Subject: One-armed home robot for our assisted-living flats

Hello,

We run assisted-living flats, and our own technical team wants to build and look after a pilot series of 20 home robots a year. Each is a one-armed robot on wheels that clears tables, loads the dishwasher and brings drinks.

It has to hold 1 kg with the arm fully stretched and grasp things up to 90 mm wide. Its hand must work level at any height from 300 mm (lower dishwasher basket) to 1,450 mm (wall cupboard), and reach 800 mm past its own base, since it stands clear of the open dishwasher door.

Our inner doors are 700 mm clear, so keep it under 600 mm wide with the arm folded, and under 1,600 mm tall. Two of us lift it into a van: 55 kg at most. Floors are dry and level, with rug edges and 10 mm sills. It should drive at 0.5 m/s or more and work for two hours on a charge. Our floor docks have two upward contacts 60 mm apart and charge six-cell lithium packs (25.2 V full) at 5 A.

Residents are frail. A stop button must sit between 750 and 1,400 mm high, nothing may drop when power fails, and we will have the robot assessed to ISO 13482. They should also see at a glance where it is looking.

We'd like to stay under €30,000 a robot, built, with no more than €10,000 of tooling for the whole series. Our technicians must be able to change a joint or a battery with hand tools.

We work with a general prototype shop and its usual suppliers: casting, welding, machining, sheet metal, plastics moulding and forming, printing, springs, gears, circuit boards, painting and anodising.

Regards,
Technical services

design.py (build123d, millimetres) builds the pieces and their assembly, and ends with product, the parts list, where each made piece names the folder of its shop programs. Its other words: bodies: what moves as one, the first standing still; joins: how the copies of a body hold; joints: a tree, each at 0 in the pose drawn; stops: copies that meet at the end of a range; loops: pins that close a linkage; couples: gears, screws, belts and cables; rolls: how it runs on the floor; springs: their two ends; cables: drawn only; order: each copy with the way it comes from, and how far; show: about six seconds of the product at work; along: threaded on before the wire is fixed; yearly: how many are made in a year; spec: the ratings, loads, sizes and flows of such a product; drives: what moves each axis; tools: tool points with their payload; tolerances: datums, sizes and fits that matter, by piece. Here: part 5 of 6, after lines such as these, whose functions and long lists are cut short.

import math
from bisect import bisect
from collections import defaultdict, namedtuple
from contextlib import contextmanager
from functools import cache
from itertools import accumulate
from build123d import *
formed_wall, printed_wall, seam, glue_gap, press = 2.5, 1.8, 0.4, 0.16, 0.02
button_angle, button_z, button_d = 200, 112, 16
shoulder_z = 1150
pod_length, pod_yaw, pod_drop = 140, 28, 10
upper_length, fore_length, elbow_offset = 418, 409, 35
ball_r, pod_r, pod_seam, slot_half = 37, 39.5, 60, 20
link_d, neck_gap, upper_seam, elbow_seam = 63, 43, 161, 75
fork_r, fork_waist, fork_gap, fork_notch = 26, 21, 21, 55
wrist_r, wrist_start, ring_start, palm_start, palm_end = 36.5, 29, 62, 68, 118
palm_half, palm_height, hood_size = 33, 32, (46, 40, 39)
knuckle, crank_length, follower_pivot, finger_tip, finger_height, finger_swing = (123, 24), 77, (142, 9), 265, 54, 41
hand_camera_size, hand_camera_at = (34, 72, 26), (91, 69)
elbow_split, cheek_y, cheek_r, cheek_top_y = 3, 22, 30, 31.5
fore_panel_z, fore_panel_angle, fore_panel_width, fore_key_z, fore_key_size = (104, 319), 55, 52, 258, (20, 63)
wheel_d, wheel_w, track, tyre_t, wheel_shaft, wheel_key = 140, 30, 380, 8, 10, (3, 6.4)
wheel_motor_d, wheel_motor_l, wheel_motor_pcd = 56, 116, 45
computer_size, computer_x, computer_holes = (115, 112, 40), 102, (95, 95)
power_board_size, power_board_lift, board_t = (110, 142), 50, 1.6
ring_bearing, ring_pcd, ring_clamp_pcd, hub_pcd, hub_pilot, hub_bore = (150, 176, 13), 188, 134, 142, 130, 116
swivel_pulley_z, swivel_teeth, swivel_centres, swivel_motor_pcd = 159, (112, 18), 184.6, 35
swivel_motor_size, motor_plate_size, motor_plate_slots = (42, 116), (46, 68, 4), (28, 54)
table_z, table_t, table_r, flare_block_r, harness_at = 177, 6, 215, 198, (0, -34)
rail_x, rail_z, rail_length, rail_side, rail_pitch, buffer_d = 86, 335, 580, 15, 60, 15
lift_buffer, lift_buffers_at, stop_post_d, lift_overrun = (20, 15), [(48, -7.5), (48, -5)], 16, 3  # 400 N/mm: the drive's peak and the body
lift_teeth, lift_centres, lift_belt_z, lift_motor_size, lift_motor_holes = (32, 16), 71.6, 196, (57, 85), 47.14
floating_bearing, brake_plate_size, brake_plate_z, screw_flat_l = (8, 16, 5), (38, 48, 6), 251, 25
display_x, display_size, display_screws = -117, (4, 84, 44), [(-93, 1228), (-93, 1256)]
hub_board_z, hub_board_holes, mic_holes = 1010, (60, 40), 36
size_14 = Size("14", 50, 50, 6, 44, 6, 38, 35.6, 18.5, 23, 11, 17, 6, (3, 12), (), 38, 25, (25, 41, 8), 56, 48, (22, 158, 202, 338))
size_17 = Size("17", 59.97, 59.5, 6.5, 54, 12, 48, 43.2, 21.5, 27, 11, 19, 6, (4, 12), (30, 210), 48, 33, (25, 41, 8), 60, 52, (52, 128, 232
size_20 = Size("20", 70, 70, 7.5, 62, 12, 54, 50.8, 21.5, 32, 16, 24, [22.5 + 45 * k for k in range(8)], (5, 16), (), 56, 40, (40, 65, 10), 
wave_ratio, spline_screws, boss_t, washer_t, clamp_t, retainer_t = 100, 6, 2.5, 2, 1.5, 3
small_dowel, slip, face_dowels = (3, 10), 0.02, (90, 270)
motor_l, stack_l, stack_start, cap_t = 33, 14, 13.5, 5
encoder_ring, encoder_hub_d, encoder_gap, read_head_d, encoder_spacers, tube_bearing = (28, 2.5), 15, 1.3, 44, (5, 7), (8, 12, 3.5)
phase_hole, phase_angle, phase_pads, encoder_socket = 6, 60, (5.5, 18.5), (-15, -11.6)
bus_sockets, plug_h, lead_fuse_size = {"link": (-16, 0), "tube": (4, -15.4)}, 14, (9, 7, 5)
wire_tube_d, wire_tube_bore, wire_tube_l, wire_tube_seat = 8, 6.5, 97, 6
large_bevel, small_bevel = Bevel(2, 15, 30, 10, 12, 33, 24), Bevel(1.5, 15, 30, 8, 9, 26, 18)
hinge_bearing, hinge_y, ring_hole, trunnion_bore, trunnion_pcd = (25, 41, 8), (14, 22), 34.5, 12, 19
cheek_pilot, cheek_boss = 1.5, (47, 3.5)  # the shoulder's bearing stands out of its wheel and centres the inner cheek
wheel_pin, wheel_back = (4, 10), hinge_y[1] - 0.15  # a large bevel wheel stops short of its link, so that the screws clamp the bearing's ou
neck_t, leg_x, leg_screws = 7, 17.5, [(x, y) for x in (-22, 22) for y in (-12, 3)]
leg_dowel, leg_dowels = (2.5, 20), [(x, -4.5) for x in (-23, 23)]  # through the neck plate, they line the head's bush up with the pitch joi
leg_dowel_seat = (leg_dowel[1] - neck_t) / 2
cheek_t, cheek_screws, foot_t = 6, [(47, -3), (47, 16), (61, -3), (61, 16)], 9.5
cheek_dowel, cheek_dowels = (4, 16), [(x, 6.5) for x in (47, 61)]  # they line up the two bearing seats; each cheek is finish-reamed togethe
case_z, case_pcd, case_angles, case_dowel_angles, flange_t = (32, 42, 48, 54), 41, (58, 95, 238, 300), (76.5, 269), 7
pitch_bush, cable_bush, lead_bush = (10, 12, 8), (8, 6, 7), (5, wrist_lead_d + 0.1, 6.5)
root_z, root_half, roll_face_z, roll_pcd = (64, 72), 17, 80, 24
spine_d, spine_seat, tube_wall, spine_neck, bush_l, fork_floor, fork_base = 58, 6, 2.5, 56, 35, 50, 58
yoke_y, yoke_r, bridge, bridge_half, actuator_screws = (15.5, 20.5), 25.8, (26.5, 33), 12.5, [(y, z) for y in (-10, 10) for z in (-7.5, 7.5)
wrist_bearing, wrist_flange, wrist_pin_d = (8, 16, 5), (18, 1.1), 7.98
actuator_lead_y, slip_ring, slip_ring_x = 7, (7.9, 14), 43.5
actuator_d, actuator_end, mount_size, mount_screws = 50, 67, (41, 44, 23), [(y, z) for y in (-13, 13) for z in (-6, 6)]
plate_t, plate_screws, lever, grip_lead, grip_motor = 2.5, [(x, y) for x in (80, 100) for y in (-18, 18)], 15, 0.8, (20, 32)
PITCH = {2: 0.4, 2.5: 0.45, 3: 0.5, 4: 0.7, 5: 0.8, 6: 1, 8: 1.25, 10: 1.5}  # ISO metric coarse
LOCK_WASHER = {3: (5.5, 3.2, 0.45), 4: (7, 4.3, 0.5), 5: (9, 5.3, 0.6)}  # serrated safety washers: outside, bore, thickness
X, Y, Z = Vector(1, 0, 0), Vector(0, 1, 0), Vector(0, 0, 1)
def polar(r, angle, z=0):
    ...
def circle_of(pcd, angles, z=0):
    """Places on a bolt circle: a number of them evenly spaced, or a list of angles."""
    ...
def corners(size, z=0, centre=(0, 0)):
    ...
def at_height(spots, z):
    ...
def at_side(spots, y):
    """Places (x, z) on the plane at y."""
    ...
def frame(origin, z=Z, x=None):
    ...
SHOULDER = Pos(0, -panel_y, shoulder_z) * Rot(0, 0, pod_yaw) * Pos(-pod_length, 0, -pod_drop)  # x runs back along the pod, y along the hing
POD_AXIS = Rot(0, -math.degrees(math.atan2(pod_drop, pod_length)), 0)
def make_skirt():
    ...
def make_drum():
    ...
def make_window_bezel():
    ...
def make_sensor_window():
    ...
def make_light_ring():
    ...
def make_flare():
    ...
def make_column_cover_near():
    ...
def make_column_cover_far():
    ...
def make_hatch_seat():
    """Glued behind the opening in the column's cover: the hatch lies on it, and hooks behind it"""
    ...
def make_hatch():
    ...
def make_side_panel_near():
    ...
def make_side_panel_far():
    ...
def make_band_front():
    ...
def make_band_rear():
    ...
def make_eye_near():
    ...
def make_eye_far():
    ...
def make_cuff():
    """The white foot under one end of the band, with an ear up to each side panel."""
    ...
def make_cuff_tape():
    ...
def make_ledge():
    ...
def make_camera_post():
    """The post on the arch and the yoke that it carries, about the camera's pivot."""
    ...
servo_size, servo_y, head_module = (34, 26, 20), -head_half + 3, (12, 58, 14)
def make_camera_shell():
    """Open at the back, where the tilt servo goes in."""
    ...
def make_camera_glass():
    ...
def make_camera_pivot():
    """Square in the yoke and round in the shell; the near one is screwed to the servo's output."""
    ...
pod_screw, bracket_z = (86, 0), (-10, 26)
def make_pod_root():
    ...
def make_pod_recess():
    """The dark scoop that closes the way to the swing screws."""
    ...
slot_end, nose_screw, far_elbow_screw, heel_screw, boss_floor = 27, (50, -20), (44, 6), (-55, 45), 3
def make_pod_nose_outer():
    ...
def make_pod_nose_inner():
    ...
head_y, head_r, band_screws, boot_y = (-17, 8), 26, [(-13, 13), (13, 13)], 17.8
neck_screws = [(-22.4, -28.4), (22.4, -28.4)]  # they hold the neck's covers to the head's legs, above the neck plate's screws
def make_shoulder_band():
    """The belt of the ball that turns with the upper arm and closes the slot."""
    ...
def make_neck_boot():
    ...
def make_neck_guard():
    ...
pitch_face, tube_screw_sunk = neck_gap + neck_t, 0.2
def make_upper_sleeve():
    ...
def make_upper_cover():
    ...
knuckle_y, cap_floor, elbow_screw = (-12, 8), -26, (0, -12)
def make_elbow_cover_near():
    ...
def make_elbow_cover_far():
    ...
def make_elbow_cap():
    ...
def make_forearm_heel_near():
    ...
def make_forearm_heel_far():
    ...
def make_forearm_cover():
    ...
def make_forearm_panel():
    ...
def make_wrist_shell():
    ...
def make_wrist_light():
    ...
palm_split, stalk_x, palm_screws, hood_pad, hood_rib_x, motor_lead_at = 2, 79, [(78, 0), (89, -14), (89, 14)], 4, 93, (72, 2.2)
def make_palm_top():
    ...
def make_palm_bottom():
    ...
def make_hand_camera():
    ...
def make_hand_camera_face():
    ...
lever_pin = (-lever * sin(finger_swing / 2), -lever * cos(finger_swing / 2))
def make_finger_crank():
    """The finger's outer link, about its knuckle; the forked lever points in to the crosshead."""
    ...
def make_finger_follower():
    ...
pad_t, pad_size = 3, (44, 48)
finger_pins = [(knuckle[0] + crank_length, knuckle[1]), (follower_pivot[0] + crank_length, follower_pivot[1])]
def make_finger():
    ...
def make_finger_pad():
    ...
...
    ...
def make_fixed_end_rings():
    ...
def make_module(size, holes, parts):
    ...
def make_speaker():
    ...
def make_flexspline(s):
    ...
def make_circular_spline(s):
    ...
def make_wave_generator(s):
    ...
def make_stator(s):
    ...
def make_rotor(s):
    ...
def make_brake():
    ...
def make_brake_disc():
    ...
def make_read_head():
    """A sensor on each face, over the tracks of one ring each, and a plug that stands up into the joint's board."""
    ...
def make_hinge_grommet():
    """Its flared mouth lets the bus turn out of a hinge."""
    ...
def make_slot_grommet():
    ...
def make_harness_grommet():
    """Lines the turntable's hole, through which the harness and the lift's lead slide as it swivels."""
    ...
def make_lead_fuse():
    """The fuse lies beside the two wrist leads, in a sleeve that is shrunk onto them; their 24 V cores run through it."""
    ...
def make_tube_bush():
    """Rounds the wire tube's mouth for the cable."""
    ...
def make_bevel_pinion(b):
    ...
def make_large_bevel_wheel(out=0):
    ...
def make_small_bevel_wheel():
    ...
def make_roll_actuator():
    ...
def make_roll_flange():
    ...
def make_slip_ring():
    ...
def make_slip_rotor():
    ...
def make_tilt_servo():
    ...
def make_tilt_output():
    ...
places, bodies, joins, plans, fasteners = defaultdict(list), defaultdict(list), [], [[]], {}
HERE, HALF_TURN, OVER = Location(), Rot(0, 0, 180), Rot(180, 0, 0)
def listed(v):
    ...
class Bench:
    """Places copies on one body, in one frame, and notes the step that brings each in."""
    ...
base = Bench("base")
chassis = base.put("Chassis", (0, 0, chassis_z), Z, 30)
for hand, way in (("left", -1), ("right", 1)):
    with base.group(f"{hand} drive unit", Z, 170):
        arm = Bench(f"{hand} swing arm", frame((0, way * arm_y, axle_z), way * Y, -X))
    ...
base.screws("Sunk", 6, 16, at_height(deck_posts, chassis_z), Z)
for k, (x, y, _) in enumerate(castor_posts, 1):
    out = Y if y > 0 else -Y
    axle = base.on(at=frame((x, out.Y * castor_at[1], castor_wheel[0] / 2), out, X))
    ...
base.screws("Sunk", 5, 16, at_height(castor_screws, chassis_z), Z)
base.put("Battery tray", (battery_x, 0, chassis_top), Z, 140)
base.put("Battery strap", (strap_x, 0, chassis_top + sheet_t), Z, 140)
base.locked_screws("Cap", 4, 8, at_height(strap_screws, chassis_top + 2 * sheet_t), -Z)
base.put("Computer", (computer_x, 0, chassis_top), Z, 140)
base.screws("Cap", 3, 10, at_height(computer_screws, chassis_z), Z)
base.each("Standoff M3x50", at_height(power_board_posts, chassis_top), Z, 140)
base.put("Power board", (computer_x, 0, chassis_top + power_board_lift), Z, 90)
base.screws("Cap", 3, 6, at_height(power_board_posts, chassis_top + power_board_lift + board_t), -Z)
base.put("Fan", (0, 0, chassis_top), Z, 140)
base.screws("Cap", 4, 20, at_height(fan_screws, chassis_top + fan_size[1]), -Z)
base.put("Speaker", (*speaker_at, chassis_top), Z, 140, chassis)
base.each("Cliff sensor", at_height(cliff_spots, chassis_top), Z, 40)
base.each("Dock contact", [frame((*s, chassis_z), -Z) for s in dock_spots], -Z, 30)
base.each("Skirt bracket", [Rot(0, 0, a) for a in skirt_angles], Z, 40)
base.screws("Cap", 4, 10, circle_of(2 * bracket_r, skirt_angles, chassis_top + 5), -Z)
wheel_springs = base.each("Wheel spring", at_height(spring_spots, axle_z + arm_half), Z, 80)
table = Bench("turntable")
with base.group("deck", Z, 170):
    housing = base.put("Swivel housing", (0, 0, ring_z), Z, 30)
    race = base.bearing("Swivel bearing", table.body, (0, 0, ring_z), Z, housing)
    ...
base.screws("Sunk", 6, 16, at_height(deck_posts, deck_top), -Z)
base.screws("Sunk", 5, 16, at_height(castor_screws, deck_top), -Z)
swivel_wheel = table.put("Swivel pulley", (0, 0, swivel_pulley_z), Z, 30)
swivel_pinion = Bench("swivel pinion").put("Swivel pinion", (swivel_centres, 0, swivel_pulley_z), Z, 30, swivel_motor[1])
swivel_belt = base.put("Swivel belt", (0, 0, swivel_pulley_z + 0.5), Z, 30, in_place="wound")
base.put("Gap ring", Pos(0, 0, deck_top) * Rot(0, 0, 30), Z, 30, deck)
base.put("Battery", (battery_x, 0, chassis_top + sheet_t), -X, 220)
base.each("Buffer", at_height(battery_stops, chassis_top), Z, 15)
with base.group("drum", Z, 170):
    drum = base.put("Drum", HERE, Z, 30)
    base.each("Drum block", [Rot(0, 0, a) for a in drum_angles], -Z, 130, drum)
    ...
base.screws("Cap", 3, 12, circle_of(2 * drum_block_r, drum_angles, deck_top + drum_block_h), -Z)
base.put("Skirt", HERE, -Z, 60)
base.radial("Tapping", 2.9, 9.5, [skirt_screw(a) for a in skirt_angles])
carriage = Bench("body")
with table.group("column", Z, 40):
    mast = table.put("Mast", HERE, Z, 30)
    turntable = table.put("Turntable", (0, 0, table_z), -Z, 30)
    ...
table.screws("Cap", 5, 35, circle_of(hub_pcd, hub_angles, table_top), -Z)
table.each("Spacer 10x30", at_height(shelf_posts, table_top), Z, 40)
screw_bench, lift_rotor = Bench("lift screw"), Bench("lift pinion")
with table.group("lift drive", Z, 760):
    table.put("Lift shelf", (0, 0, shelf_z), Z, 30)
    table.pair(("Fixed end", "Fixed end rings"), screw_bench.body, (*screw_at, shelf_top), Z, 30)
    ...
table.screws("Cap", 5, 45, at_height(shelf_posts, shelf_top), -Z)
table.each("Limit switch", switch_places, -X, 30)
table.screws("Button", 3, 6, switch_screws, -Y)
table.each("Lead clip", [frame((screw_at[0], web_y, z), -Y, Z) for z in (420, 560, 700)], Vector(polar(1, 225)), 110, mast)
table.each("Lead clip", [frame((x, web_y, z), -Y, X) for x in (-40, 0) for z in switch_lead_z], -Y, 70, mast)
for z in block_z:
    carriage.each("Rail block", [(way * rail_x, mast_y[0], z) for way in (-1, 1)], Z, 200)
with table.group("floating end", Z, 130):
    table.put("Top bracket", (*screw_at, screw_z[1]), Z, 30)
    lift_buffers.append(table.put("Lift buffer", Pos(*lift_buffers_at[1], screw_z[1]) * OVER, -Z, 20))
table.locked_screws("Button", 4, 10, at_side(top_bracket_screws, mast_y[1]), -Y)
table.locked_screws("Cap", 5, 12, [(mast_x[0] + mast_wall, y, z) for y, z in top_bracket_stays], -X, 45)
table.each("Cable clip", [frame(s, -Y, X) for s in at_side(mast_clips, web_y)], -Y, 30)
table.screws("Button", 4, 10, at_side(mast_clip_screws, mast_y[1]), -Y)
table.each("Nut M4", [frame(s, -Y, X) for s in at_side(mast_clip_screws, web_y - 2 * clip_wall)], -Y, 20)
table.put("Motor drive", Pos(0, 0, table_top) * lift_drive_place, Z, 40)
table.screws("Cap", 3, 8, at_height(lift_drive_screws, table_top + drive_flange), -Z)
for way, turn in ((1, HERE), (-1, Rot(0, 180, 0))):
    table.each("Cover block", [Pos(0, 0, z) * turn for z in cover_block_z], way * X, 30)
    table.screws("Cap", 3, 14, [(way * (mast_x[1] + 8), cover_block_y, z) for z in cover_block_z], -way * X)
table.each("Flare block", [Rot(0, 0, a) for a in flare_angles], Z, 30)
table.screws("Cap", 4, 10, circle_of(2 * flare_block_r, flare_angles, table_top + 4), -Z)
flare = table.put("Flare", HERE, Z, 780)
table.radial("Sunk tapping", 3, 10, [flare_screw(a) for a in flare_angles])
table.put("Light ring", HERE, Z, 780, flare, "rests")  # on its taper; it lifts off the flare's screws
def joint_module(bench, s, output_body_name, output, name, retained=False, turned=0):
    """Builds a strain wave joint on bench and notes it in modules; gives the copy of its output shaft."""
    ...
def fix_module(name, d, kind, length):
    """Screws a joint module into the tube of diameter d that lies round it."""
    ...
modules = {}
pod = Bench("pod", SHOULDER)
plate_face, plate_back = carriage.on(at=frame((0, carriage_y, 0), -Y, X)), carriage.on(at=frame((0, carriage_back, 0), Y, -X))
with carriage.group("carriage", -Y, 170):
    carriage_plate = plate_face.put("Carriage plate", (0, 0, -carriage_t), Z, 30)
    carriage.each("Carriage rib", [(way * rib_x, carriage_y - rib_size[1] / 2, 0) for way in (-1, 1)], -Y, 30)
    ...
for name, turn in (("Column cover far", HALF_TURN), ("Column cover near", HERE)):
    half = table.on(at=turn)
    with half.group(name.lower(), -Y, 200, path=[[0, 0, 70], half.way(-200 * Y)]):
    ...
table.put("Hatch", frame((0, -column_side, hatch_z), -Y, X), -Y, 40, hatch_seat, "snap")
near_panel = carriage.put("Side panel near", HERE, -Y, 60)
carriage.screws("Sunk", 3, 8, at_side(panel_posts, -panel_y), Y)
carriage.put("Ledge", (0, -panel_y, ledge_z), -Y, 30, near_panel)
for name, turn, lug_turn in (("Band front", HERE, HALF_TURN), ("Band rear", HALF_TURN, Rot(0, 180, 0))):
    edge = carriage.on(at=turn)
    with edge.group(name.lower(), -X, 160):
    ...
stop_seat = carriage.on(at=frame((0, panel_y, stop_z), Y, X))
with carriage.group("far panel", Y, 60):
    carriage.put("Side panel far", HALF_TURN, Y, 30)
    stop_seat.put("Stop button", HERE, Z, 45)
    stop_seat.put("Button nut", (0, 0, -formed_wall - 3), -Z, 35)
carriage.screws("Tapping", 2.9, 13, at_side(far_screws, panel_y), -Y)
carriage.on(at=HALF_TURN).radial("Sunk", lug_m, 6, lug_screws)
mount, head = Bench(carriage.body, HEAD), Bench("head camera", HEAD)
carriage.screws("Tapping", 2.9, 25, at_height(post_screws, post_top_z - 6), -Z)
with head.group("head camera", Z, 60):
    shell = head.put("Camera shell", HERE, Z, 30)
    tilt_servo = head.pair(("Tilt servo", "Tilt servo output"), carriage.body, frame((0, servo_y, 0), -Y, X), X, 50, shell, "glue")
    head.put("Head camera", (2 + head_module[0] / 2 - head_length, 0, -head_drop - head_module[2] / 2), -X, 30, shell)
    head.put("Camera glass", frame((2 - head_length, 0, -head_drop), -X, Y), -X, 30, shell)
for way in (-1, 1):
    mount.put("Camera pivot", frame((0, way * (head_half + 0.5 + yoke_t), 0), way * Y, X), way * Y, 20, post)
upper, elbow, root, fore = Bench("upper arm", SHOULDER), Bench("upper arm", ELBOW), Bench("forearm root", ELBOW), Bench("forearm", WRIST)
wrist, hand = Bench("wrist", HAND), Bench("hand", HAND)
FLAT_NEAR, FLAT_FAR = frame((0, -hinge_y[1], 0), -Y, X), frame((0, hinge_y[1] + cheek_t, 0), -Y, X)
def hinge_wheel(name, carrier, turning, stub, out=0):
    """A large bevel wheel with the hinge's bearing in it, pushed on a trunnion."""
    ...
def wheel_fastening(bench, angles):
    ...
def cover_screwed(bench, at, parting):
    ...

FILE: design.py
with carriage.group("arm", -Y, 300):
    with upper.group("pitch joint", -Z, 30):
        pitch_output = joint_module(upper.on(at=frame((0, 0, -pitch_face), -Z, X)), size_17, "pitch pinion", "Pitch output", "pitch")
        pitch_pinion = upper.on("pitch pinion").put("Bevel pinion 2x15", frame((0, 0, 0), -Z, Y), Z, 30, pitch_output)
    with upper.group("shoulder head", Z, 60):
        shoulder_head = upper.put("Shoulder head", HERE, Z, 30)
        upper.put("Pitch bush", (0, 0, -nose_top), -Z, 30, shoulder_head, "press")
        upper.dowels(*leg_dowel, at_height(leg_dowels, -pitch_face - leg_dowel_seat), Z, shoulder_head)
        upper.put("Neck plate", (0, 0, -pitch_face), -Z, 30)
        upper.screws("Sunk", 4, 16, at_height(leg_screws, -pitch_face), Z)
    upper.screws("Sunk", 3, 14, circle_of(size_17.face_pcd, size_17.face_angles, -neck_gap), -Z, 90)
    upper.put("Shoulder band", HERE, -Y, 60)
    upper.screws("Button", 3, 6, at_side(band_screws, 0.5 - slot_half), Y)
    pitch_wheel = hinge_wheel("Shoulder bevel wheel", upper, pod, shoulder_head, cheek_pilot)
    upper.put("Neck guard", HERE, Y, 30)
    upper.screws("Sunk", 2.5, 16, at_side(neck_screws, slot_half - 0.6), -Y)
    upper.put("Neck boot", HALF_TURN, -Y, 30)
    upper.screws("Sunk", 2.5, 6, at_side(neck_screws, 0.6 - slot_half), Y)
    sleeve = upper.put("Upper sleeve", (0, 0, -upper_seam), -Z, 130)
    fix_module("pitch", link_d, "Button", 8)
    bush = upper.put("Sleeve bush", (0, 0, -upper_seam), -Z, 50, sleeve)
    spine = upper.put("Upper spine", (0, 0, bush_l - upper_seam - upper_spine_l), -Z, 50, bush)
    upper.put("Upper cover", (0, 0, elbow_seam + seam - upper_length), -Z, 220, spine)

    counter = elbow.on("countershaft")
    with elbow.group("elbow", -Z, 120):
        elbow_output = joint_module(elbow.on(at=Pos(elbow_offset, 0, case_z[3])), size_14, "elbow pinion", "Elbow output", "elbow")
        elbow.dowels(*small_dowel, at_height(elbow_dowels, case_z[3] - small_dowel[1] / 2), Z, modules["elbow"].housing)
        gear_case = elbow.put("Gear case", HERE, -Z, 40)
        elbow.screws("Cap", 3, 16, at_height(elbow_face_screws, case_z[1] + 3.5), Z)
        elbow.dowels(*small_dowel, at_height(case_dowels, case_z[0] - small_dowel[1] / 2), Z, gear_case)
        race = elbow.bearing("Bearing 6900", counter.body, (0, 0, case_z[1]), -Z, gear_case)
        countershaft = counter.put("Countershaft", HERE, -Z, 40, race, "press")
        elbow_pinion = counter.put("Bevel pinion 2x15", frame((0, 0, 0), Z, Y), -Z, 40, countershaft)
        with elbow.group("knuckle", -Z, 50):
            knuckle_copy = elbow.put("Elbow knuckle", HERE, Z, 30)
            elbow.put("Nose bush", (0, 0, nose_top - nose_bush[2]), Z, 30, knuckle_copy, "press")
            elbow.put("Grommet 8", (elbow_offset, 0, case_z[0] - flange_t), Z, 20, knuckle_copy, "press")
            elbow.put("Grommet 12", frame((0, knuckle_y[0], 0), Y), -Y, 25, knuckle_copy, "press")
        elbow.screws("Cap", 4, 16, at_height(case_screws, case_z[0] - flange_t), Z)
        elbow_wheel = hinge_wheel("Bevel wheel 2x30", elbow, root, knuckle_copy)
    fix_module("elbow", spine_d, "Sunk", 8)
    elbow_near = elbow.put("Elbow cover near", HERE, -Y, 50)
    elbow.screws("Cap", 3, 10, at_side([elbow_screw], cap_floor + 10), Y)
    elbow.put("Elbow cap", HERE, -Y, 20, elbow_near)  # on double-sided tape, so that it comes off the screw under it
    elbow.put("Elbow cover far", HERE, Y, 50)
    cover_screwed(elbow, far_elbow_screw, elbow_split)

    with root.group("forearm", Y, 90):
        joint_module(fore.on(at=Pos(0, 0, roll_face_z - fore_length)), size_14, root.body, "Roll output", "roll", retained=True, turned=pod_yaw)
        root_copy = root.put("Forearm root", HERE, -Z, 30)
        root.screws("Cap", 3, 12, [(x - elbow_offset, y, root_z[0]) for x, y, _ in roll_screws], Z)
        root.put("Grommet 16", (-elbow_offset, 0, root_z[0]), -Z, 20, root_copy, "press")
        root.put("Slot grommet", HERE, Y, 20, root_copy, "press")
        fore.put("Forearm spine", (0, 0, -fork_base - spine_seat - fore_spine_l), Z, 120)
        fix_module("roll", spine_d, "Sunk", 8)
        with fore.group("wrist joint", Z, 130):
            wrist_output = joint_module(fore.on(at=frame((0, 0, -fork_base), -Z, X)), size_14, "wrist pinion", "Wrist output", "wrist")
            wrist_plug = Vector(*bus_sockets["tube"], spline_end(size_14) + joint_board_z + board_t + plug_h)
            fuse_seat = modules["wrist"].bench.on(at=frame(wrist_plug, Z, wrist_plug.cross(Z)))
            fuse_seat.put("Lead fuse", HERE, Z, 20)
            fork = fore.put("Wrist fork", HERE, Z, 50)
            fore.screws("Sunk", 3, 14, circle_of(size_14.face_pcd, size_14.face_angles, -fork_floor), -Z)
            wrist_pinion = fore.on("wrist pinion").put("Bevel pinion 1.5x15", frame((0, 0, 0), -Z, Y), Z, 60, wrist_output)
        fix_module("wrist", spine_d, "Sunk", 8)
        cover = fore.put("Forearm cover", HERE, Z, 380)  # the wrist's pins keep it on
        fore.put("Forearm panel", HERE, Vector(polar(1, 270 - fore_panel_angle)), 40, cover)

        with wrist.group("hand", Z, 90):
            yoke = wrist.put("Wrist yoke", HERE, X, 30)
            wrist_races = [wrist.bearing("Wrist bearing", fore.body, frame((0, way * yoke_y[0], 0), way * Y), way * Y, yoke) for way in (-1, 1)]
            for way, race in zip((-1, 1), wrist_races):
                wrist.on(fore.body).put("Wrist shim", frame((0, way * yoke_y[1], 0), way * Y), way * Y, 10, race)
            wrist.each("Grommet 5", [frame((bridge[1], y, 0), -X) for y in (0, actuator_lead_y)], X, 20, yoke, "press")
            wrist_shell = wrist.put("Wrist shell", HERE, X, 40)
            roll_actuator = wrist.pair(("Roll actuator", "Roll actuator flange"), hand.body, frame((bridge[1], 0, 0), X, Y), X, 50, wrist_shell, "glue")
            wrist.screws("Sunk", 3, 12, [(bridge[0], y, z) for y, z in actuator_screws], X)
            slip_parts = wrist.pair(("Slip ring", "Slip ring rotor"), hand.body, frame((slip_ring_x, 0, 0), X, Y), X, 40, roll_actuator[0], "glue")
            joins.append([slip_parts[1], roll_actuator[1], "glue"])
            with wrist.group("guard", -Z, 60):
                fore.put("Wrist guard", HERE, -Z, 30, fork)
                wrist_wheel = wrist.put("Bevel wheel 1.5x30", frame((0, 0, 0), -Y, X), -Y, 30)
            wrist.screws("Sunk", 3, 10, at_side(small_wheel_screws, -yoke_y[1]), Y)
            wrist.put("Wrist light strip", frame((ring_start - 1, 0, 0), X), X, 20, roll_actuator[0])
            wrist.put("Wrist light", frame((ring_start, 0, 0), X), X, 20, wrist_shell)
            with hand.group("gripper drive", X, 50):
                hand.put("Gripper mount", HERE, X, 30)
                grip_drive = hand.pair(("Gripper motor", "Gripper screw"), "gripper screw", frame((mount_end - 2, 0, 0), X, Y), -X, 80)
                hand.screws("Button", 2.5, 6, [(mount_end, y, z) for y, z in grip_motor_screws], -X)
            hand.screws("Cap", 3, 45, [(mount_end, y, z) for y, z in mount_screws], -X)
            crosshead = hand.on("crosshead").put("Crosshead", (crosshead_x, 0, 0), X, 40)
            fingers = {name: hand.on(at=turn) for name, turn in (("left", HERE), ("right", OVER))}
            for name, half in fingers.items():
                crank = half.on(name + " crank", Pos(*knuckle))
                crank.dowels(3, 20, [(*lever_pin, 10)], -Z, crank.put("Finger crank", HERE, Y, 40), "glue")
                half.on(name + " follower").put("Finger follower", follower_pivot, Z, 40)
                finger = half.on(name + " finger")
                with finger.group(name + " finger", X, 60):
                    tip = finger.put("Finger", HERE, X, 30)
                    finger.put("Finger pad", frame((finger_tip - pad_size[0] / 2 - 1, pad_t + 0.1, 0), -Y, X), -Y, 20, tip)
                finger.dowels(4, 50, at_height(finger_pins, 25), -Z, tip, "glue")
            grip_plates = []
            for half in fingers.values():
                grip_plates.append(half.put("Gripper plate", (0, 0, mount_size[2] / 2), Z, 40))
                half.screws("Sunk", 3, 8, at_height(plate_screws, mount_size[2] / 2 + plate_t), -Z)
            hand.dowels(4, 28, [(x, way * y, 14) for x, y in (knuckle, follower_pivot) for way in (-1, 1)], -Z, grip_plates[0])
            hand.put("Gripper board", (103, 0, mount_size[2] / 2 + plate_t), Z, 40, grip_plates[0])  # on insulating double-sided tape
            with hand.group("hood", Z, 50):
                hand.put("Palm top", HERE, Z, 30)
                hand.put("Standoff M3x11", Pos(stalk_x, 0, hood_size[2] + 5 + 11) * OVER, Z, 20)
                hand.screws("Cap", 3, 14, [(stalk_x, 0, hood_size[2] - hood_pad)], Z)
            hand.screws("Cap", 3, 6, at_height(palm_screws[1:], 17), -Z, 34)
            hand.step([hand.copy(name, (hand_camera_at[0], 0, hand_camera_at[1])) for name in ("Hand camera", "Hand camera face")], Z, 20)
            hand.put("Palm bottom", HERE, -Z, 50)
            hand.screws("Cap", 3, 6, at_height(palm_screws[:1], -17), Z)
        for way, race in zip((1, -1), wrist_races):
            joins.append([fore.put("Wrist pin", frame((0, way * yoke_y[0], 0), way * Y), way * Y, 25, fork, "press"), race, "glue"])
    wheel_fastening(root, root_wheel_angles)
    root.put("Forearm heel near", HERE, -Y, 50, root_copy)
    root.put("Forearm heel far", HERE, Y, 50)
    cover_screwed(root, heel_screw, elbow_split)

    pod.put("Inner cheek", FLAT_FAR, Y, 30)
    wheel_fastening(pod, cheek_wheel_angles)
    with pod.group("pod bracket", -Y, 60):
        pod_bracket = pod.put("Pod bracket", HERE, X, 60)
        for way in (-1, 1):
            pod.dowels(*cheek_dowel, at_side(cheek_dowels, way * (hinge_y[1] + cheek_t)), -way * Y, pod_bracket)
    with pod.group("outer cheek", -Y, 30):
        joins.append([pod.on(at=FLAT_NEAR).bearing("Bearing 6803", upper.body, HERE, -Z, pod.put("Outer cheek", FLAT_NEAR, Y, 30)), shoulder_head, "press"])
    for way in (-1, 1):
        pod.screws("Sunk", 5, 16, at_side(cheek_screws, way * (hinge_y[1] + cheek_t)), -way * Y)
    pod_root = pod.put("Pod root", HERE, (POD_AXIS * Pos(X)).position, 120)
    pod.screws("Cap", 3, 10, [(*pod_screw, bracket_z[1] + 4)], -Z)
    pod.put("Pod nose outer", HERE, -Y, 50, pod_root)
    pod.put("Pod nose inner", HERE, Y, 50)
    cover_screwed(pod, nose_screw, 0)
Bench(pod.body).screws("Cap", 5, 20, [(x, foot_y - foot_t, shoulder_z + z) for x, z, _ in swing_hub_screws], Y)
Bench(pod.body).put("Pod recess", SHOULDER, -Y, 40, pod_root, "snap")


if __name__ == "__main__":
    def placed(name, piece):
        return [place * piece for place in places[name]]

    assembly = Compound(children=[
        *placed("Skirt", make_skirt()),  # Skirt
        *placed("Drum", make_drum()),  # Drum
        *placed("Window bezel", make_window_bezel()),  # Window bezel
        *placed("Sensor window", make_sensor_window()),  # Sensor window
        *placed("Gap ring", make_gap_ring()),  # Gap ring
        *placed("Light ring", make_light_ring()),  # Light ring
        *placed("Flare", make_flare()),  # Flare
        *placed("Column cover near", make_column_cover_near()),  # Column cover near
        *placed("Column cover far", make_column_cover_far()),  # Column cover far
        *placed("Hatch", make_hatch()),  # Hatch
        *placed("Hatch seat", make_hatch_seat()),  # Hatch seat
        *placed("Side panel near", make_side_panel_near()),  # Side panel near
        *placed("Side panel far", make_side_panel_far()),  # Side panel far
        *placed("Band front", make_band_front()),  # Band front
        *placed("Band rear", make_band_rear()),  # Band rear
        *placed("Eye near", make_eye_near()),  # Eye near
        *placed("Eye far", make_eye_far()),  # Eye far
        *placed("Cuff", make_cuff()),  # Cuff
        *placed("Ledge", make_ledge()),  # Ledge
        *placed("Camera post", make_camera_post()),  # Camera post
        *placed("Camera shell", make_camera_shell()),  # Camera shell
        *placed("Camera glass", make_camera_glass()),  # Camera glass
        *placed("Camera pivot", make_camera_pivot()),  # Camera pivot
        *placed("Pod root", make_pod_root()),  # Pod root
        *placed("Pod nose outer", make_pod_nose_outer()),  # Pod nose outer
        *placed("Pod nose inner", make_pod_nose_inner()),  # Pod nose inner
        *placed("Shoulder band", make_shoulder_band()),  # Shoulder band
        *placed("Upper cover", make_upper_cover()),  # Upper cover
        *placed("Elbow cover near", make_elbow_cover_near()),  # Elbow cover near
        *placed("Elbow cover far", make_elbow_cover_far()),  # Elbow cover far
        *placed("Elbow cap", make_elbow_cap()),  # Elbow cap
        *placed("Forearm heel near", make_forearm_heel_near()),  # Forearm heel near
        *placed("Forearm heel far", make_forearm_heel_far()),  # Forearm heel far
        *placed("Forearm cover", make_forearm_cover()),  # Forearm cover
        *placed("Forearm panel", make_forearm_panel()),  # Forearm panel
        *placed("Wrist shell", make_wrist_shell()),  # Wrist shell
        *placed("Upper sleeve", make_upper_sleeve()),  # Upper sleeve
        *placed("Pod recess", make_pod_recess()),  # Pod recess
        *placed("Neck boot", make_neck_boot()),  # Neck boot
        *placed("Neck guard", make_neck_guard()),  # Neck guard
        *placed("Wrist guard", make_wrist_guard()),  # Wrist guard
        *placed("Palm top", make_palm_top()),  # Palm top
        *placed("Palm bottom", make_palm_bottom()),  # Palm bottom
        *placed("Finger crank", make_finger_crank()),  # Finger crank
        *placed("Finger follower", make_finger_follower()),  # Finger follower
        *placed("Finger", make_finger()),  # Finger
        *placed("Wrist light", make_wrist_light()),  # Wrist light
        *placed("Finger pad", make_finger_pad()),  # Finger pad
        *placed("Chassis", make_chassis()),  # Chassis
        *placed("Deck", make_deck()),  # Deck
        *placed("Deck post", make_deck_post()),  # Deck post
        *placed("Castor post", make_castor_post()),  # Castor post

        *placed("Swing arm", make_swing_arm()),  # Swing arm
        *placed("Wheel", make_wheel()),  # Wheel
        *placed("Swivel housing", make_swivel_housing()),  # Swivel housing
        *placed("Swivel hub", make_swivel_hub()),  # Swivel hub
        *placed("Swivel clamp", make_swivel_clamp()),  # Swivel clamp
        *placed("Turntable", make_turntable()),  # Turntable
        *placed("Lift shelf", make_lift_shelf()),  # Lift shelf
        *placed("Brake plate", make_brake_plate()),  # Brake plate
        *placed("Top bracket", make_top_bracket()),  # Top bracket
        *placed("Stop post", make_stop_post()),  # Stop post
        *placed("Nut bracket", make_nut_bracket()),  # Nut bracket
        *placed("Carriage plate", make_carriage_plate()),  # Carriage plate
        *placed("Carriage rib", make_carriage_rib()),  # Carriage rib
        *placed("Panel post", make_panel_post()),  # Panel post
        *placed("Motor plate", make_motor_plate()),  # Motor plate
        *placed("Panel lug", make_panel_lug()),  # Panel lug
        *placed("Mast", make_mast()),  # Mast
        *placed("Wheel spring", make_wheel_spring()),  # Wheel spring
        *placed("Battery tray", make_battery_tray()),  # Battery tray
        *placed("Battery strap", make_battery_strap()),  # Battery strap
        *placed("Skirt bracket", make_skirt_bracket()),  # Skirt bracket
        *placed("Drum block", make_drum_block()),  # Drum block
        *placed("Flare block", make_flare_block()),  # Flare block
        *placed("Cover block", make_cover_block()),  # Cover block
        *placed("Cable guide", make_cable_guide()),  # Cable guide
        *placed("Head frame", make_head_frame()),  # Head frame
        *placed("Display bracket", make_display_bracket()),  # Display bracket
        *placed("Power board", make_power_board()),  # Power board
        *placed("Front housing 14", make_front_housing(size_14)),  # Front housing 14
        *placed("Motor housing 14", make_motor_housing(size_14)),  # Motor housing 14
        *placed("Motor cap 14", make_motor_cap(size_14)),  # Motor cap 14
        *placed("Cup washer 14", make_cup_washer(size_14)),  # Cup washer 14
        *placed("Ring clamp 14", make_ring_clamp(size_14)),  # Ring clamp 14
        *placed("Front housing 17", make_front_housing(size_17)),  # Front housing 17
        *placed("Motor housing 17", make_motor_housing(size_17)),  # Motor housing 17
        *placed("Motor cap 17", make_motor_cap(size_17)),  # Motor cap 17
        *placed("Cup washer 17", make_cup_washer(size_17)),  # Cup washer 17
        *placed("Ring clamp 17", make_ring_clamp(size_17)),  # Ring clamp 17
        *placed("Front housing 20", make_front_housing(size_20)),  # Front housing 20
        *placed("Motor housing 20", make_motor_housing(size_20)),  # Motor housing 20
        *placed("Motor cap 20", make_motor_cap(size_20)),  # Motor cap 20
        *placed("Cup washer 20", make_cup_washer(size_20)),  # Cup washer 20
        *placed("Ring clamp 20", make_ring_clamp(size_20)),  # Ring clamp 20
        *placed("Retainer 14", make_retainer(size_14)),  # Retainer 14
        *placed("Retainer 20", make_retainer(size_20)),  # Retainer 20
        *placed("Swing output", make_swing_output()),  # Swing output
        *placed("Roll output", make_roll_output()),  # Roll output
        *placed("Pitch output", make_pitch_output()),  # Pitch output
        *placed("Elbow output", make_elbow_output()),  # Elbow output
        *placed("Rotor shaft", make_rotor_shaft()),  # Rotor shaft
        *placed("Encoder hub", make_encoder_hub()),  # Encoder hub
        *placed("Wrist output", make_wrist_output()),  # Wrist output
        *placed("Wire tube", make_wire_tube()),  # Wire tube
        *placed("Joint board", make_joint_board()),  # Joint board
        *placed("Pod bracket", make_pod_bracket()),  # Pod bracket
        *placed("Inner cheek", make_inner_cheek()),  # Inner cheek
        *placed("Outer cheek", make_outer_cheek()),  # Outer cheek
        *placed("Bearing keeper", make_bearing_keeper()),  # Bearing keeper
        *placed("Sleeve bush", make_sleeve_bush()),  # Sleeve bush
        *placed("Upper spine", make_upper_spine()),  # Upper spine
        *placed("Forearm spine", make_forearm_spine()),  # Forearm spine
        *placed("Gear case", make_gear_case()),  # Gear case
        *placed("Gripper mount", make_gripper_mount()),  # Gripper mount
        *placed("Forearm root", make_forearm_root()),  # Forearm root
        *placed("Elbow knuckle", make_elbow_knuckle()),  # Elbow knuckle
        *placed("Shoulder head", make_shoulder_head()),  # Shoulder head
        *placed("Neck plate", make_neck_plate()),  # Neck plate
        *placed("Wrist fork", make_wrist_fork()),  # Wrist fork
        *placed("Wrist yoke", make_wrist_yoke()),  # Wrist yoke
        *placed("Gripper plate", make_gripper_plate()),  # Gripper plate
        *placed("Countershaft", make_countershaft()),  # Countershaft
        *placed("Crosshead", make_crosshead()),  # Crosshead
        *placed("Bearing 6804 outer ring", make_ball_bearing(20, 32, 7, inner=False)),  # Bearing 6804 outer ring
        *placed("Bearing 6804 inner ring", make_ball_bearing(20, 32, 7, inner=True)),  # Bearing 6804 inner ring
        *placed("Bearing 6803 outer ring", make_ball_bearing(17, 26, 5, inner=False)),  # Bearing 6803 outer ring
        *placed("Bearing 6803 inner ring", make_ball_bearing(17, 26, 5, inner=True)),  # Bearing 6803 inner ring
        *placed("Bearing 6801 outer ring", make_ball_bearing(12, 21, 5, inner=False)),  # Bearing 6801 outer ring
        *placed("Bearing 6801 inner ring", make_ball_bearing(12, 21, 5, inner=True)),  # Bearing 6801 inner ring
        *placed("Bearing 6900 outer ring", make_ball_bearing(*counter_bearing, inner=False)),  # Bearing 6900 outer ring
        *placed("Bearing 6900 inner ring", make_ball_bearing(*counter_bearing, inner=True)),  # Bearing 6900 inner ring
        *placed("Bearing 688 outer ring", make_ball_bearing(*floating_bearing, inner=False)),  # Bearing 688 outer ring
        *placed("Bearing 688 inner ring", make_ball_bearing(*floating_bearing, inner=True)),  # Bearing 688 inner ring
        *placed("Tube bearing outer ring", make_ball_bearing(*tube_bearing, inner=False)),  # Tube bearing outer ring
        *placed("Tube bearing inner ring", make_ball_bearing(*tube_bearing, inner=True)),  # Tube bearing inner ring
        *placed("Wrist bearing outer ring", make_ball_bearing(*wrist_bearing, inner=False, flange=wrist_flange)),  # Wrist bearing outer ring
        *placed("Wrist bearing inner ring", make_ball_bearing(*wrist_bearing, inner=True)),  # Wrist bearing inner ring
        *placed("Swivel bearing outer ring", make_moment_bearing(*ring_bearing, inner=False)),  # Swivel bearing outer ring
        *placed("Swivel bearing inner ring", make_moment_bearing(*ring_bearing, inner=True)),  # Swivel bearing inner ring
        *placed("Crossed roller 25 outer ring", make_moment_bearing(*hinge_bearing, inner=False)),  # Crossed roller 25 outer ring
        *placed("Crossed roller 25 inner ring", make_moment_bearing(*hinge_bearing, inner=True)),  # Crossed roller 25 inner ring
        *placed("Crossed roller 40 outer ring", make_moment_bearing(*size_20.bearing, inner=False)),  # Crossed roller 40 outer ring
        *placed("Crossed roller 40 inner ring", make_moment_bearing(*size_20.bearing, inner=True)),  # Crossed roller 40 inner ring
        *placed("Circular spline 14", make_circular_spline(size_14)),  # Circular spline 14
        *placed("Flexspline 14", make_flexspline(size_14)),  # Flexspline 14
        *placed("Wave generator 14", make_wave_generator(size_14)),  # Wave generator 14
        *placed("Stator 14", make_stator(size_14)),  # Stator 14
        *placed("Rotor 14", make_rotor(size_14)),  # Rotor 14
        *placed("Circular spline 17", make_circular_spline(size_17)),  # Circular spline 17
        *placed("Flexspline 17", make_flexspline(size_17)),  # Flexspline 17
        *placed("Wave generator 17", make_wave_generator(size_17)),  # Wave generator 17
        *placed("Stator 17", make_stator(size_17)),  # Stator 17
        *placed("Rotor 17", make_rotor(size_17)),  # Rotor 17
        *placed("Circular spline 20", make_circular_spline(size_20)),  # Circular spline 20
        *placed("Flexspline 20", make_flexspline(size_20)),  # Flexspline 20
        *placed("Wave generator 20", make_wave_generator(size_20)),  # Wave generator 20
        *placed("Stator 20", make_stator(size_20)),  # Stator 20
        *placed("Rotor 20", make_rotor(size_20)),  # Rotor 20
        *placed("Brake", make_brake()),  # Brake
        *placed("Brake disc", make_brake_disc()),  # Brake disc
        *placed("Brake 17", make_brake()),  # Brake 17
        *placed("Brake disc 17", make_brake_disc()),  # Brake disc 17
        *placed("Brake 14", make_brake()),  # Brake 14
        *placed("Brake disc 14", make_brake_disc()),  # Brake disc 14
        *placed("Motor encoder ring", make_sleeve(encoder_ring[0], encoder_hub_d + 0.04, encoder_ring[1])),  # Motor encoder ring
        *placed("Output encoder ring", make_sleeve(encoder_ring[0], wire_tube_d + 0.04, encoder_ring[1])),  # Output encoder ring
        *placed("Encoder read head", make_read_head()),  # Encoder read head
        *placed("Bevel pinion 2x15", make_bevel_pinion(large_bevel)),  # Bevel pinion 2x15
        *placed("Bevel wheel 2x30", make_large_bevel_wheel()),  # Bevel wheel 2x30
        *placed("Shoulder bevel wheel", make_large_bevel_wheel(cheek_pilot)),  # Shoulder bevel wheel
        *placed("Bevel pinion 1.5x15", make_bevel_pinion(small_bevel)),  # Bevel pinion 1.5x15
        *placed("Bevel wheel 1.5x30", make_small_bevel_wheel()),  # Bevel wheel 1.5x30
        *placed("Nose bush", make_sleeve(nose_bush[1], nose_bush[0] + 0.02, nose_bush[2])),  # Nose bush
        *placed("Pitch bush", make_sleeve(pitch_bush[1], pitch_bush[0] + 0.02, pitch_bush[2])),  # Pitch bush
        *placed("Wheel motor", make_round_motor(wheel_motor_d, wheel_motor_l, 31.95, wheel_shaft, wheel_motor_screws, 4)),  # Wheel motor
        *placed("Wheel motor shaft", make_motor_shaft(wheel_shaft - 0.02, rim_z + 8, keyed=True)),  # Wheel motor shaft
        *placed("Swivel motor", make_round_motor(*swivel_motor_size, 25, 8, swivel_motor_screws, 4)),  # Swivel motor
        *placed("Swivel motor shaft", make_motor_shaft(8, 29)),  # Swivel motor shaft
        *placed("Lift motor", make_lift_motor()),  # Lift motor
        *placed("Lift motor shaft", make_motor_shaft(8, 29)),  # Lift motor shaft
        *placed("Swivel pulley", make_pulley(5, swivel_teeth[0], table_z - swivel_pulley_z, hub_pilot, screws=circle_of(hub_pcd, hub_angles))),  # Swivel pulley
        *placed("Swivel pinion", make_pulley(5, swivel_teeth[1], 16, 8.04, flanged=True)),  # Swivel pinion
        *placed("Swivel belt", make_belt(5, swivel_teeth, swivel_centres, 15)),  # Swivel belt
        *placed("Lift pulley", make_pulley(3, lift_teeth[0], 11, 7.98)),  # Lift pulley
        *placed("Lift pinion", make_pulley(3, lift_teeth[1], 11, 8.04, flanged=True)),  # Lift pinion
        *placed("Lift belt", make_belt(3, lift_teeth, lift_centres, 9)),  # Lift belt
        *placed("Ball screw", make_ball_screw()),  # Ball screw
        *placed("Ball nut", make_ball_nut()),  # Ball nut
        *placed("Fixed end", make_fixed_end()),  # Fixed end
        *placed("Fixed end rings", make_fixed_end_rings()),  # Fixed end rings
        *placed("Lock nut", make_nut(10, 16, 5)),  # Lock nut
        *placed("Rail", make_rail()),  # Rail
        *placed("Rail block", make_rail_block()),  # Rail block
        *placed("Buffer", make_buffer(buffer_d, 22, 4, 6)),  # Buffer
        *placed("Lift buffer", make_buffer(*lift_buffer, 6, 10)),  # Lift buffer
        *placed("Force sensor", make_force_sensor()),  # Force sensor
        *placed("Limit switch", make_limit_switch()),  # Limit switch
        *placed("Tyre", make_tyre()),  # Tyre
        *placed("Castor hub", make_castor_hub()),  # Castor hub
        *placed("Castor wheel", make_castor_wheel()),  # Castor wheel
        *placed("Roll actuator", make_roll_actuator()),  # Roll actuator
        *placed("Roll actuator flange", make_roll_flange()),  # Roll actuator flange
        *placed("Lead fuse", make_lead_fuse()),  # Lead fuse
        *placed("Slip ring", make_slip_ring()),  # Slip ring
        *placed("Slip ring rotor", make_slip_rotor()),  # Slip ring rotor
        *placed("Gripper motor", make_round_motor(*grip_motor, 6.9, 5, grip_motor_holes, 2.5)),  # Gripper motor
        *placed("Gripper screw", make_motor_shaft(5, 29, flat=False)),  # Gripper screw
        *placed("Tilt servo", make_tilt_servo()),  # Tilt servo
        *placed("Tilt servo output", make_tilt_output()),  # Tilt servo output
        *placed("Battery", make_battery()),  # Battery
        *placed("Computer", make_case(computer_size, 8, corners(computer_holes))),  # Computer
        *placed("Motor drive", make_motor_drive()),  # Motor drive
        *placed("Converter", make_motor_drive()),  # Converter
        *placed("Fan", make_fan()),  # Fan
        *placed("Cliff sensor", make_stud_unit(11, 22, 8)),  # Cliff sensor
        *placed("Dock contact", make_stud_unit(24, 8, 12)),  # Dock contact
        *placed("Base camera", make_base_camera()),  # Base camera
        *placed("Power button", make_panel_button(button_d + 1.9, 1.5, 22)),  # Power button
        *placed("Stop button", make_stop_button()),  # Stop button
        *placed("Button nut", make_nut(button_d, 19, 3)),  # Button nut
        *placed("Base light strip", make_sleeve(2 * table_r + 4, 2 * table_r + 0.05, 5)),  # Base light strip
        *placed("Wrist light strip", make_sleeve(actuator_d + 4, actuator_d + 0.05, 5)),  # Wrist light strip
        *placed("Eye display", make_case(display_size, 0.5)),  # Eye display
        *placed("Speaker", make_speaker()),  # Speaker
        *placed("Hub board", make_module((70, 50), corners(hub_board_holes)[::3], (50, 30, 10))),  # Hub board
        *placed("Microphone board", make_module((44, 14), [(x, 0, 0) for x, _ in mic_posts], (26, 8, 3.5))),  # Microphone board
        *placed("Gripper board", make_module((16, 18), [], (10, 12, 4))),  # Gripper board
        *placed("Head camera", make_case(head_module, 0.5)),  # Head camera
        *placed("Hand camera", make_hand_camera()),  # Hand camera
        *placed("Hand camera face", make_hand_camera_face()),  # Hand camera face
        *placed("Shoulder screw", make_shoulder_screw()),  # Shoulder screw
        *placed("Wheel washer", make_sleeve(16, 4.3, 1.5)),  # Wheel washer
        *placed("Lock washer M3", make_sleeve(*LOCK_WASHER[3])),  # Lock washer M3
        *placed("Lock washer M4", make_sleeve(*LOCK_WASHER[4])),  # Lock washer M4
        *placed("Lock washer M5", make_sleeve(*LOCK_WASHER[5])),  # Lock washer M5
        *placed("Cuff tape", make_cuff_tape()),  # Cuff tape
        *placed("Nut M4", make_nut(4, 7, 3.2)),  # Nut M4
        *placed("Cable clip", make_cable_clip()),  # Cable clip
        *placed("Lead clip", make_lead_clip()),  # Lead clip
        *placed("Grommet 5", make_sleeve(lead_bush[0] + 0.04, *lead_bush[1:])),  # Grommet 5
        *placed("Grommet 6", make_sleeve(phase_hole + 0.04, 4.8, cap_t + spigot)),  # Grommet 6
        *placed("Grommet 8", make_sleeve(8.04, 6, cable_bush[2])),  # Grommet 8
        *placed("Grommet 12", make_hinge_grommet()),  # Grommet 12
        *placed("Grommet 16", make_sleeve(16.04, 9, 5.5)),  # Grommet 16
        *placed("Grommet 36", make_harness_grommet()),  # Grommet 36
        *placed("Slot grommet", make_slot_grommet()),  # Slot grommet
        *placed("Tube bush", make_tube_bush()),  # Tube bush
        *placed("Wrist pin", make_wrist_pin()),  # Wrist pin
        *placed("Wrist shim", make_sleeve(10.5, 8.1, fork_gap - yoke_y[1])),  # Wrist shim
        *placed("Standoff M3x8", make_standoff(8)),  # Standoff M3x8
        *placed("Standoff M3x11", make_standoff(11)),  # Standoff M3x11
        *placed("Standoff M3x30", make_standoff(30)),  # Standoff M3x30
        *placed("Standoff M3x50", make_standoff(50)),  # Standoff M3x50
        *placed("Spacer 4x5", make_sleeve(4, 2.7, 5)),  # Spacer 4x5
        *placed("Spacer 4x7", make_sleeve(4, 2.7, 7)),  # Spacer 4x7
        *placed("Spacer 6x16", make_sleeve(6, 3.2, 16)),  # Spacer 6x16
        *placed("Spacer 8x20", make_sleeve(8, 4.3, 20)),  # Spacer 8x20
        *placed("Spacer 10x30", make_sleeve(10, 5.3, 30)),  # Spacer 10x30
        *placed("Button screw M2.5x6", make_button_screw(2.5, 6)),  # Button screw M2.5x6
        *placed("Button screw M3x6", make_button_screw(3, 6)),  # Button screw M3x6
        *placed("Button screw M3x8", make_button_screw(3, 8)),  # Button screw M3x8
        *placed("Button screw M4x10", make_button_screw(4, 10)),  # Button screw M4x10
        *placed("Cap screw M2.5x20", make_cap_screw(2.5, 20)),  # Cap screw M2.5x20
        *placed("Cap screw M2.5x35", make_cap_screw(2.5, 35)),  # Cap screw M2.5x35
        *placed("Cap screw M3x6", make_cap_screw(3, 6)),  # Cap screw M3x6
        *placed("Cap screw M3x8", make_cap_screw(3, 8)),  # Cap screw M3x8
        *placed("Cap screw M3x10", make_cap_screw(3, 10)),  # Cap screw M3x10
        *placed("Cap screw M3x12", make_cap_screw(3, 12)),  # Cap screw M3x12
        *placed("Cap screw M3x14", make_cap_screw(3, 14)),  # Cap screw M3x14
        *placed("Cap screw M3x16", make_cap_screw(3, 16)),  # Cap screw M3x16
        *placed("Cap screw M3x45", make_cap_screw(3, 45)),  # Cap screw M3x45
        *placed("Cap screw M3x50", make_cap_screw(3, 50)),  # Cap screw M3x50
        *placed("Cap screw M4x8", make_cap_screw(4, 8)),  # Cap screw M4x8
        *placed("Cap screw M4x10", make_cap_screw(4, 10)),  # Cap screw M4x10
        *placed("Cap screw M4x12", make_cap_screw(4, 12)),  # Cap screw M4x12
        *placed("Cap screw M4x16", make_cap_screw(4, 16)),  # Cap screw M4x16
        *placed("Cap screw M4x20", make_cap_screw(4, 20)),  # Cap screw M4x20
        *placed("Cap screw M4x25", make_cap_screw(4, 25)),  # Cap screw M4x25
        *placed("Cap screw M5x12", make_cap_screw(5, 12)),  # Cap screw M5x12
        *placed("Cap screw M5x16", make_cap_screw(5, 16)),  # Cap screw M5x16
        *placed("Cap screw M5x20", make_cap_screw(5, 20)),  # Cap screw M5x20
        *placed("Cap screw M5x35", make_cap_screw(5, 35)),  # Cap screw M5x35
        *placed("Cap screw M5x45", make_cap_screw(5, 45)),  # Cap screw M5x45
        *placed("Cap screw M6x12", make_cap_screw(6, 12)),  # Cap screw M6x12
        *placed("Cap screw M6x20", make_cap_screw(6, 20)),  # Cap screw M6x20
        *placed("Cap screw M8x6", make_cap_screw(8, 6)),  # Cap screw M8x6
        *placed("Cap screw M8x10", make_cap_screw(8, 10)),  # Cap screw M8x10
        *placed("Cap screw M8x45", make_cap_screw(8, 45)),  # Cap screw M8x45
        *placed("Diamond pin 3x10", make_diamond_pin(*small_dowel, boss_t + clamp_t)),  # Diamond pin 3x10
        *placed("Diamond pin 4x10", make_diamond_pin(*wheel_pin, wheel_pin[1] / 2)),  # Diamond pin 4x10
        *placed("Dowel 2.5x20", make_dowel(2.5, 20)),  # Dowel 2.5x20
        *placed("Dowel 3x10", make_dowel(3, 10)),  # Dowel 3x10
        *placed("Dowel 3x20", make_dowel(3, 20)),  # Dowel 3x20
        *placed("Dowel 4x10", make_dowel(4, 10)),  # Dowel 4x10
        *placed("Dowel 4x16", make_dowel(4, 16)),  # Dowel 4x16
        *placed("Dowel 4x28", make_dowel(4, 28)),  # Dowel 4x28
        *placed("Dowel 4x50", make_dowel(4, 50)),  # Dowel 4x50
        *placed("Sunk screw M2.5x6", make_sunk_screw(2.5, 6)),  # Sunk screw M2.5x6
        *placed("Sunk screw M2.5x16", make_sunk_screw(2.5, 16)),  # Sunk screw M2.5x16
        *placed("Sunk screw M3x8", make_sunk_screw(3, 8)),  # Sunk screw M3x8
        *placed("Sunk screw M3x10", make_sunk_screw(3, 10)),  # Sunk screw M3x10
        *placed("Sunk screw M3x12", make_sunk_screw(3, 12)),  # Sunk screw M3x12
        *placed("Sunk screw M3x14", make_sunk_screw(3, 14)),  # Sunk screw M3x14
        *placed("Sunk screw M3x25", make_sunk_screw(3, 25)),  # Sunk screw M3x25
        *placed("Sunk screw M4x12", make_sunk_screw(4, 12)),  # Sunk screw M4x12
        *placed("Sunk screw M4x16", make_sunk_screw(4, 16)),  # Sunk screw M4x16
        *placed("Sunk screw M4x40", make_sunk_screw(4, 40)),  # Sunk screw M4x40
        *placed("Sunk screw M5x16", make_sunk_screw(5, 16)),  # Sunk screw M5x16
        *placed("Sunk screw M6x16", make_sunk_screw(6, 16)),  # Sunk screw M6x16
        *placed("Sunk screw M6x20", make_sunk_screw(6, 20)),  # Sunk screw M6x20
        *placed("Sunk tapping screw 3x10", make_sunk_tapping_screw(3, 10)),  # Sunk tapping screw 3x10
        *placed("Tapping screw 2.9x9.5", make_tapping_screw(2.9, 9.5)),  # Tapping screw 2.9x9.5
        *placed("Tapping screw 2.9x13", make_tapping_screw(2.9, 13)),  # Tapping screw 2.9x13
        *placed("Tapping screw 2.9x16", make_tapping_screw(2.9, 16)),  # Tapping screw 2.9x16
        *placed("Tapping screw 2.9x25", make_tapping_screw(2.9, 25)),  # Tapping screw 2.9x25
    ])


# ================================================================ the product
FORMED, PRINTED, ALLOY, SHAFT = "PC-ABS", "PA12", "aluminium 6061-T6", "alloy steel 42CrMo4"
LIGHT, GREY, DARK, GLOSS, CYAN, BLACK, BARE = "#cfcfd1 paint", "#77787a paint", "#434446 paint", "#0b0b0d plastic", "#25d6ff plastic", "#2a2a2c anodised aluminium", "aluminium"


def made(material, finish):
    return {"material": material, "finish": finish}


def bought(what, material, finish, grams, threads=None, **more):
    return {"bought": what, "material": material, "finish": finish, "grams": grams, **({"threads": threads} if threads else {}), **more}


def stud(d, start, end, pitch=None):
    return [{"male": True, "d": d, "pitch": pitch or PITCH[d], "from": listed(start), "to": listed(end)}]


def tapped(spots, way, d, depth, pitch=None):
    return [{"male": False, "d": d, "pitch": pitch or PITCH[d], "from": listed(s), "to": listed(Vector(s) + way * depth)} for s in spots]


pieces = {
    # the skin
    "Skirt": made(FORMED, DARK),
    "Drum": made(FORMED, "#b9babc paint"),
    "Window bezel": made(PRINTED, "#b9babc paint"),
    "Sensor window": made("acrylic", GLOSS),
    "Gap ring": made("aluminium 5052-H32", "black paint"),
    "Light ring": made("PC", CYAN),
    "Flare": made(FORMED, LIGHT),
    "Column cover near": made(FORMED, GREY),
    "Column cover far": made(FORMED, GREY),
    "Hatch": made(PRINTED, GREY),
    "Hatch seat": made("ABS", "black plastic"),
    "Side panel near": made(FORMED, LIGHT),
    "Side panel far": made(FORMED, LIGHT),
    "Band front": made("PC", GLOSS),
    "Band rear": made("PC", GLOSS),
    "Eye near": made("resin", "clear"),
    "Eye far": made("resin", "clear"),
    "Cuff": made(PRINTED, LIGHT),
    "Ledge": made(PRINTED, GREY),
    "Camera post": made(PRINTED, DARK),
    "Camera shell": made(PRINTED, DARK),
    "Camera glass": made("acrylic", GLOSS),
    "Camera pivot": made(PRINTED, GREY),
    "Pod root": made(PRINTED, LIGHT),
    "Pod nose outer": made(PRINTED, LIGHT),
    "Pod nose inner": made(PRINTED, LIGHT),
    "Shoulder band": made(PRINTED, LIGHT),
    "Upper cover": made(PRINTED, LIGHT),
    "Elbow cover near": made(PRINTED, LIGHT),
    "Elbow cover far": made(PRINTED, LIGHT),
    "Elbow cap": made(PRINTED, LIGHT),
    "Forearm heel near": made(PRINTED, LIGHT),
    "Forearm heel far": made(PRINTED, LIGHT),
    "Forearm cover": made(PRINTED, LIGHT),
    "Forearm panel": made(PRINTED, LIGHT),
    "Wrist shell": made(PRINTED, LIGHT),
    "Upper sleeve": made(ALLOY, LIGHT),
    "Pod recess": made(PRINTED, DARK),
    "Neck boot": made(PRINTED, DARK),
    "Neck guard": made(PRINTED, DARK),
    "Wrist guard": made(PRINTED, DARK),
    "Palm top": made(PRINTED, DARK),
    "Palm bottom": made(PRINTED, DARK),
    "Finger crank": made(PRINTED, DARK),
    "Finger follower": made(PRINTED, DARK),
    "Finger": made(PRINTED, DARK),
    "Wrist light": made("resin", CYAN),
    "Finger pad": made("rubber NBR", "black rubber"),
    # base, swivel, lift and body
    "Chassis": made("mild steel S235", "black paint"),
    "Deck": made(ALLOY, BLACK),
    "Deck post": made(ALLOY, BARE),
    "Castor post": made(ALLOY, BARE),
    "Swing arm": made(ALLOY, BARE),
    "Wheel": made(ALLOY, BARE),
    "Swivel housing": made(ALLOY, BARE),
    "Swivel hub": made(ALLOY, BARE),
    "Swivel clamp": made(ALLOY, BARE),
    "Turntable": made(ALLOY, BARE),
    "Lift shelf": made(ALLOY, BARE),
    "Brake plate": made(ALLOY, BARE),
    "Top bracket": made(ALLOY, BARE),
    "Stop post": made(ALLOY, BARE),
    "Nut bracket": made(ALLOY, BARE),
    "Carriage plate": made(ALLOY, BARE),
    "Carriage rib": made(ALLOY, BARE),
    "Panel post": made(ALLOY, BARE),
    "Motor plate": made(ALLOY, BARE),
    "Panel lug": made(ALLOY, BARE),
    "Mast": made("aluminium 6063-T6", BARE),
    "Wheel spring": made("spring steel", "steel"),
    "Battery tray": made("galvanised steel DX51D", "zinc steel"),
    "Battery strap": made("galvanised steel DX51D", "zinc steel"),
    "Skirt bracket": made(PRINTED, "white plastic"),
    "Drum block": made(PRINTED, "white plastic"),
    "Flare block": made(PRINTED, "white plastic"),
    "Cover block": made(PRINTED, "white plastic"),
    "Cable guide": made(PRINTED, "white plastic"),
    "Head frame": made(PRINTED, "white plastic"),
    "Display bracket": made(PRINTED, "white plastic"),
    "Power board": made("FR4", "green plastic"),
    # joint modules
    "Front housing 14": made(ALLOY, BARE),
    "Motor housing 14": made(ALLOY, BARE),
    "Motor cap 14": made(ALLOY, BARE),
    "Cup washer 14": made(SHAFT, "steel"),
    "Ring clamp 14": made(SHAFT, "steel"),
    "Front housing 17": made(ALLOY, BARE),
    "Motor housing 17": made(ALLOY, BARE),
    "Motor cap 17": made(ALLOY, BARE),
    "Cup washer 17": made(SHAFT, "steel"),
    "Ring clamp 17": made(SHAFT, "steel"),
    "Front housing 20": made(ALLOY, BARE),
    "Motor housing 20": made(ALLOY, BARE),
    "Motor cap 20": made(ALLOY, BARE),
    "Cup washer 20": made(SHAFT, "steel"),
    "Ring clamp 20": made(SHAFT, "steel"),
    "Retainer 14": made(ALLOY, BARE),
    "Retainer 20": made(ALLOY, BARE),
    "Swing output": made("aluminium 7075-T6", BARE),
    "Roll output": made("aluminium 7075-T6", BARE),
    "Pitch output": made(SHAFT, "steel"),
    "Elbow output": made(SHAFT, "steel"),
    "Rotor shaft": made(SHAFT, "steel"),
    "Encoder hub": made(ALLOY, BARE),
    "Wrist output": made(SHAFT, "blackened steel"),
    "Wire tube": made(ALLOY, BARE),
    "Joint board": made("FR4", "green plastic"),
    # the arm's frame
    "Pod bracket": made(ALLOY, BARE),
    "Inner cheek": made(ALLOY, BARE),
    "Outer cheek": made(ALLOY, BARE),
    "Bearing keeper": made(ALLOY, BARE),
    "Sleeve bush": made(ALLOY, BARE),
    "Upper spine": made(ALLOY, BARE),
    "Forearm spine": made(ALLOY, BARE),
    "Gear case": made(ALLOY, BARE),
    "Gripper mount": made(ALLOY, BARE),
    "Forearm root": made(SHAFT, "blackened steel"),
    "Elbow knuckle": made("aluminium 7075-T6", BARE),
    "Shoulder head": made(ALLOY, BLACK),
    "Neck plate": made(ALLOY, BLACK),
    "Wrist fork": made(ALLOY, BLACK),
    "Wrist yoke": made(ALLOY, BLACK),
    "Gripper plate": made(ALLOY, BLACK),
    "Countershaft": made(SHAFT, "steel"),
    "Crosshead": made("phosphor bronze", "bronze"),
    # bearings and drive parts
    "Bearing 6804 outer ring": {"bought": "BEARING 6804"},
    "Bearing 6804 inner ring": {"bought": "BEARING 6804"},
    "Bearing 6803 outer ring": {"bought": "BEARING 6803"},
    "Bearing 6803 inner ring": {"bought": "BEARING 6803"},
    "Bearing 6801 outer ring": {"bought": "BEARING 6801"},
    "Bearing 6801 inner ring": {"bought": "BEARING 6801"},
    "Bearing 6900 outer ring": {"bought": "BEARING 6900"},
    "Bearing 6900 inner ring": {"bought": "BEARING 6900"},
    "Bearing 688 outer ring": {"bought": "BEARING 688"},
    "Bearing 688 inner ring": {"bought": "BEARING 688"},
    "Tube bearing outer ring": bought("ball bearing MR128-2RS, 8 x 12 x 3.5, rubber seals", "bearing steel", "ground steel", 0.6),
    "Tube bearing inner ring": bought("ball bearing MR128-2RS, 8 x 12 x 3.5, rubber seals", "bearing steel", "ground steel", 0.4),
    "Wrist bearing outer ring": bought("flanged ball bearing F688-2RS, 8 x 16 x 5", "bearing steel", "ground steel", 2.8),
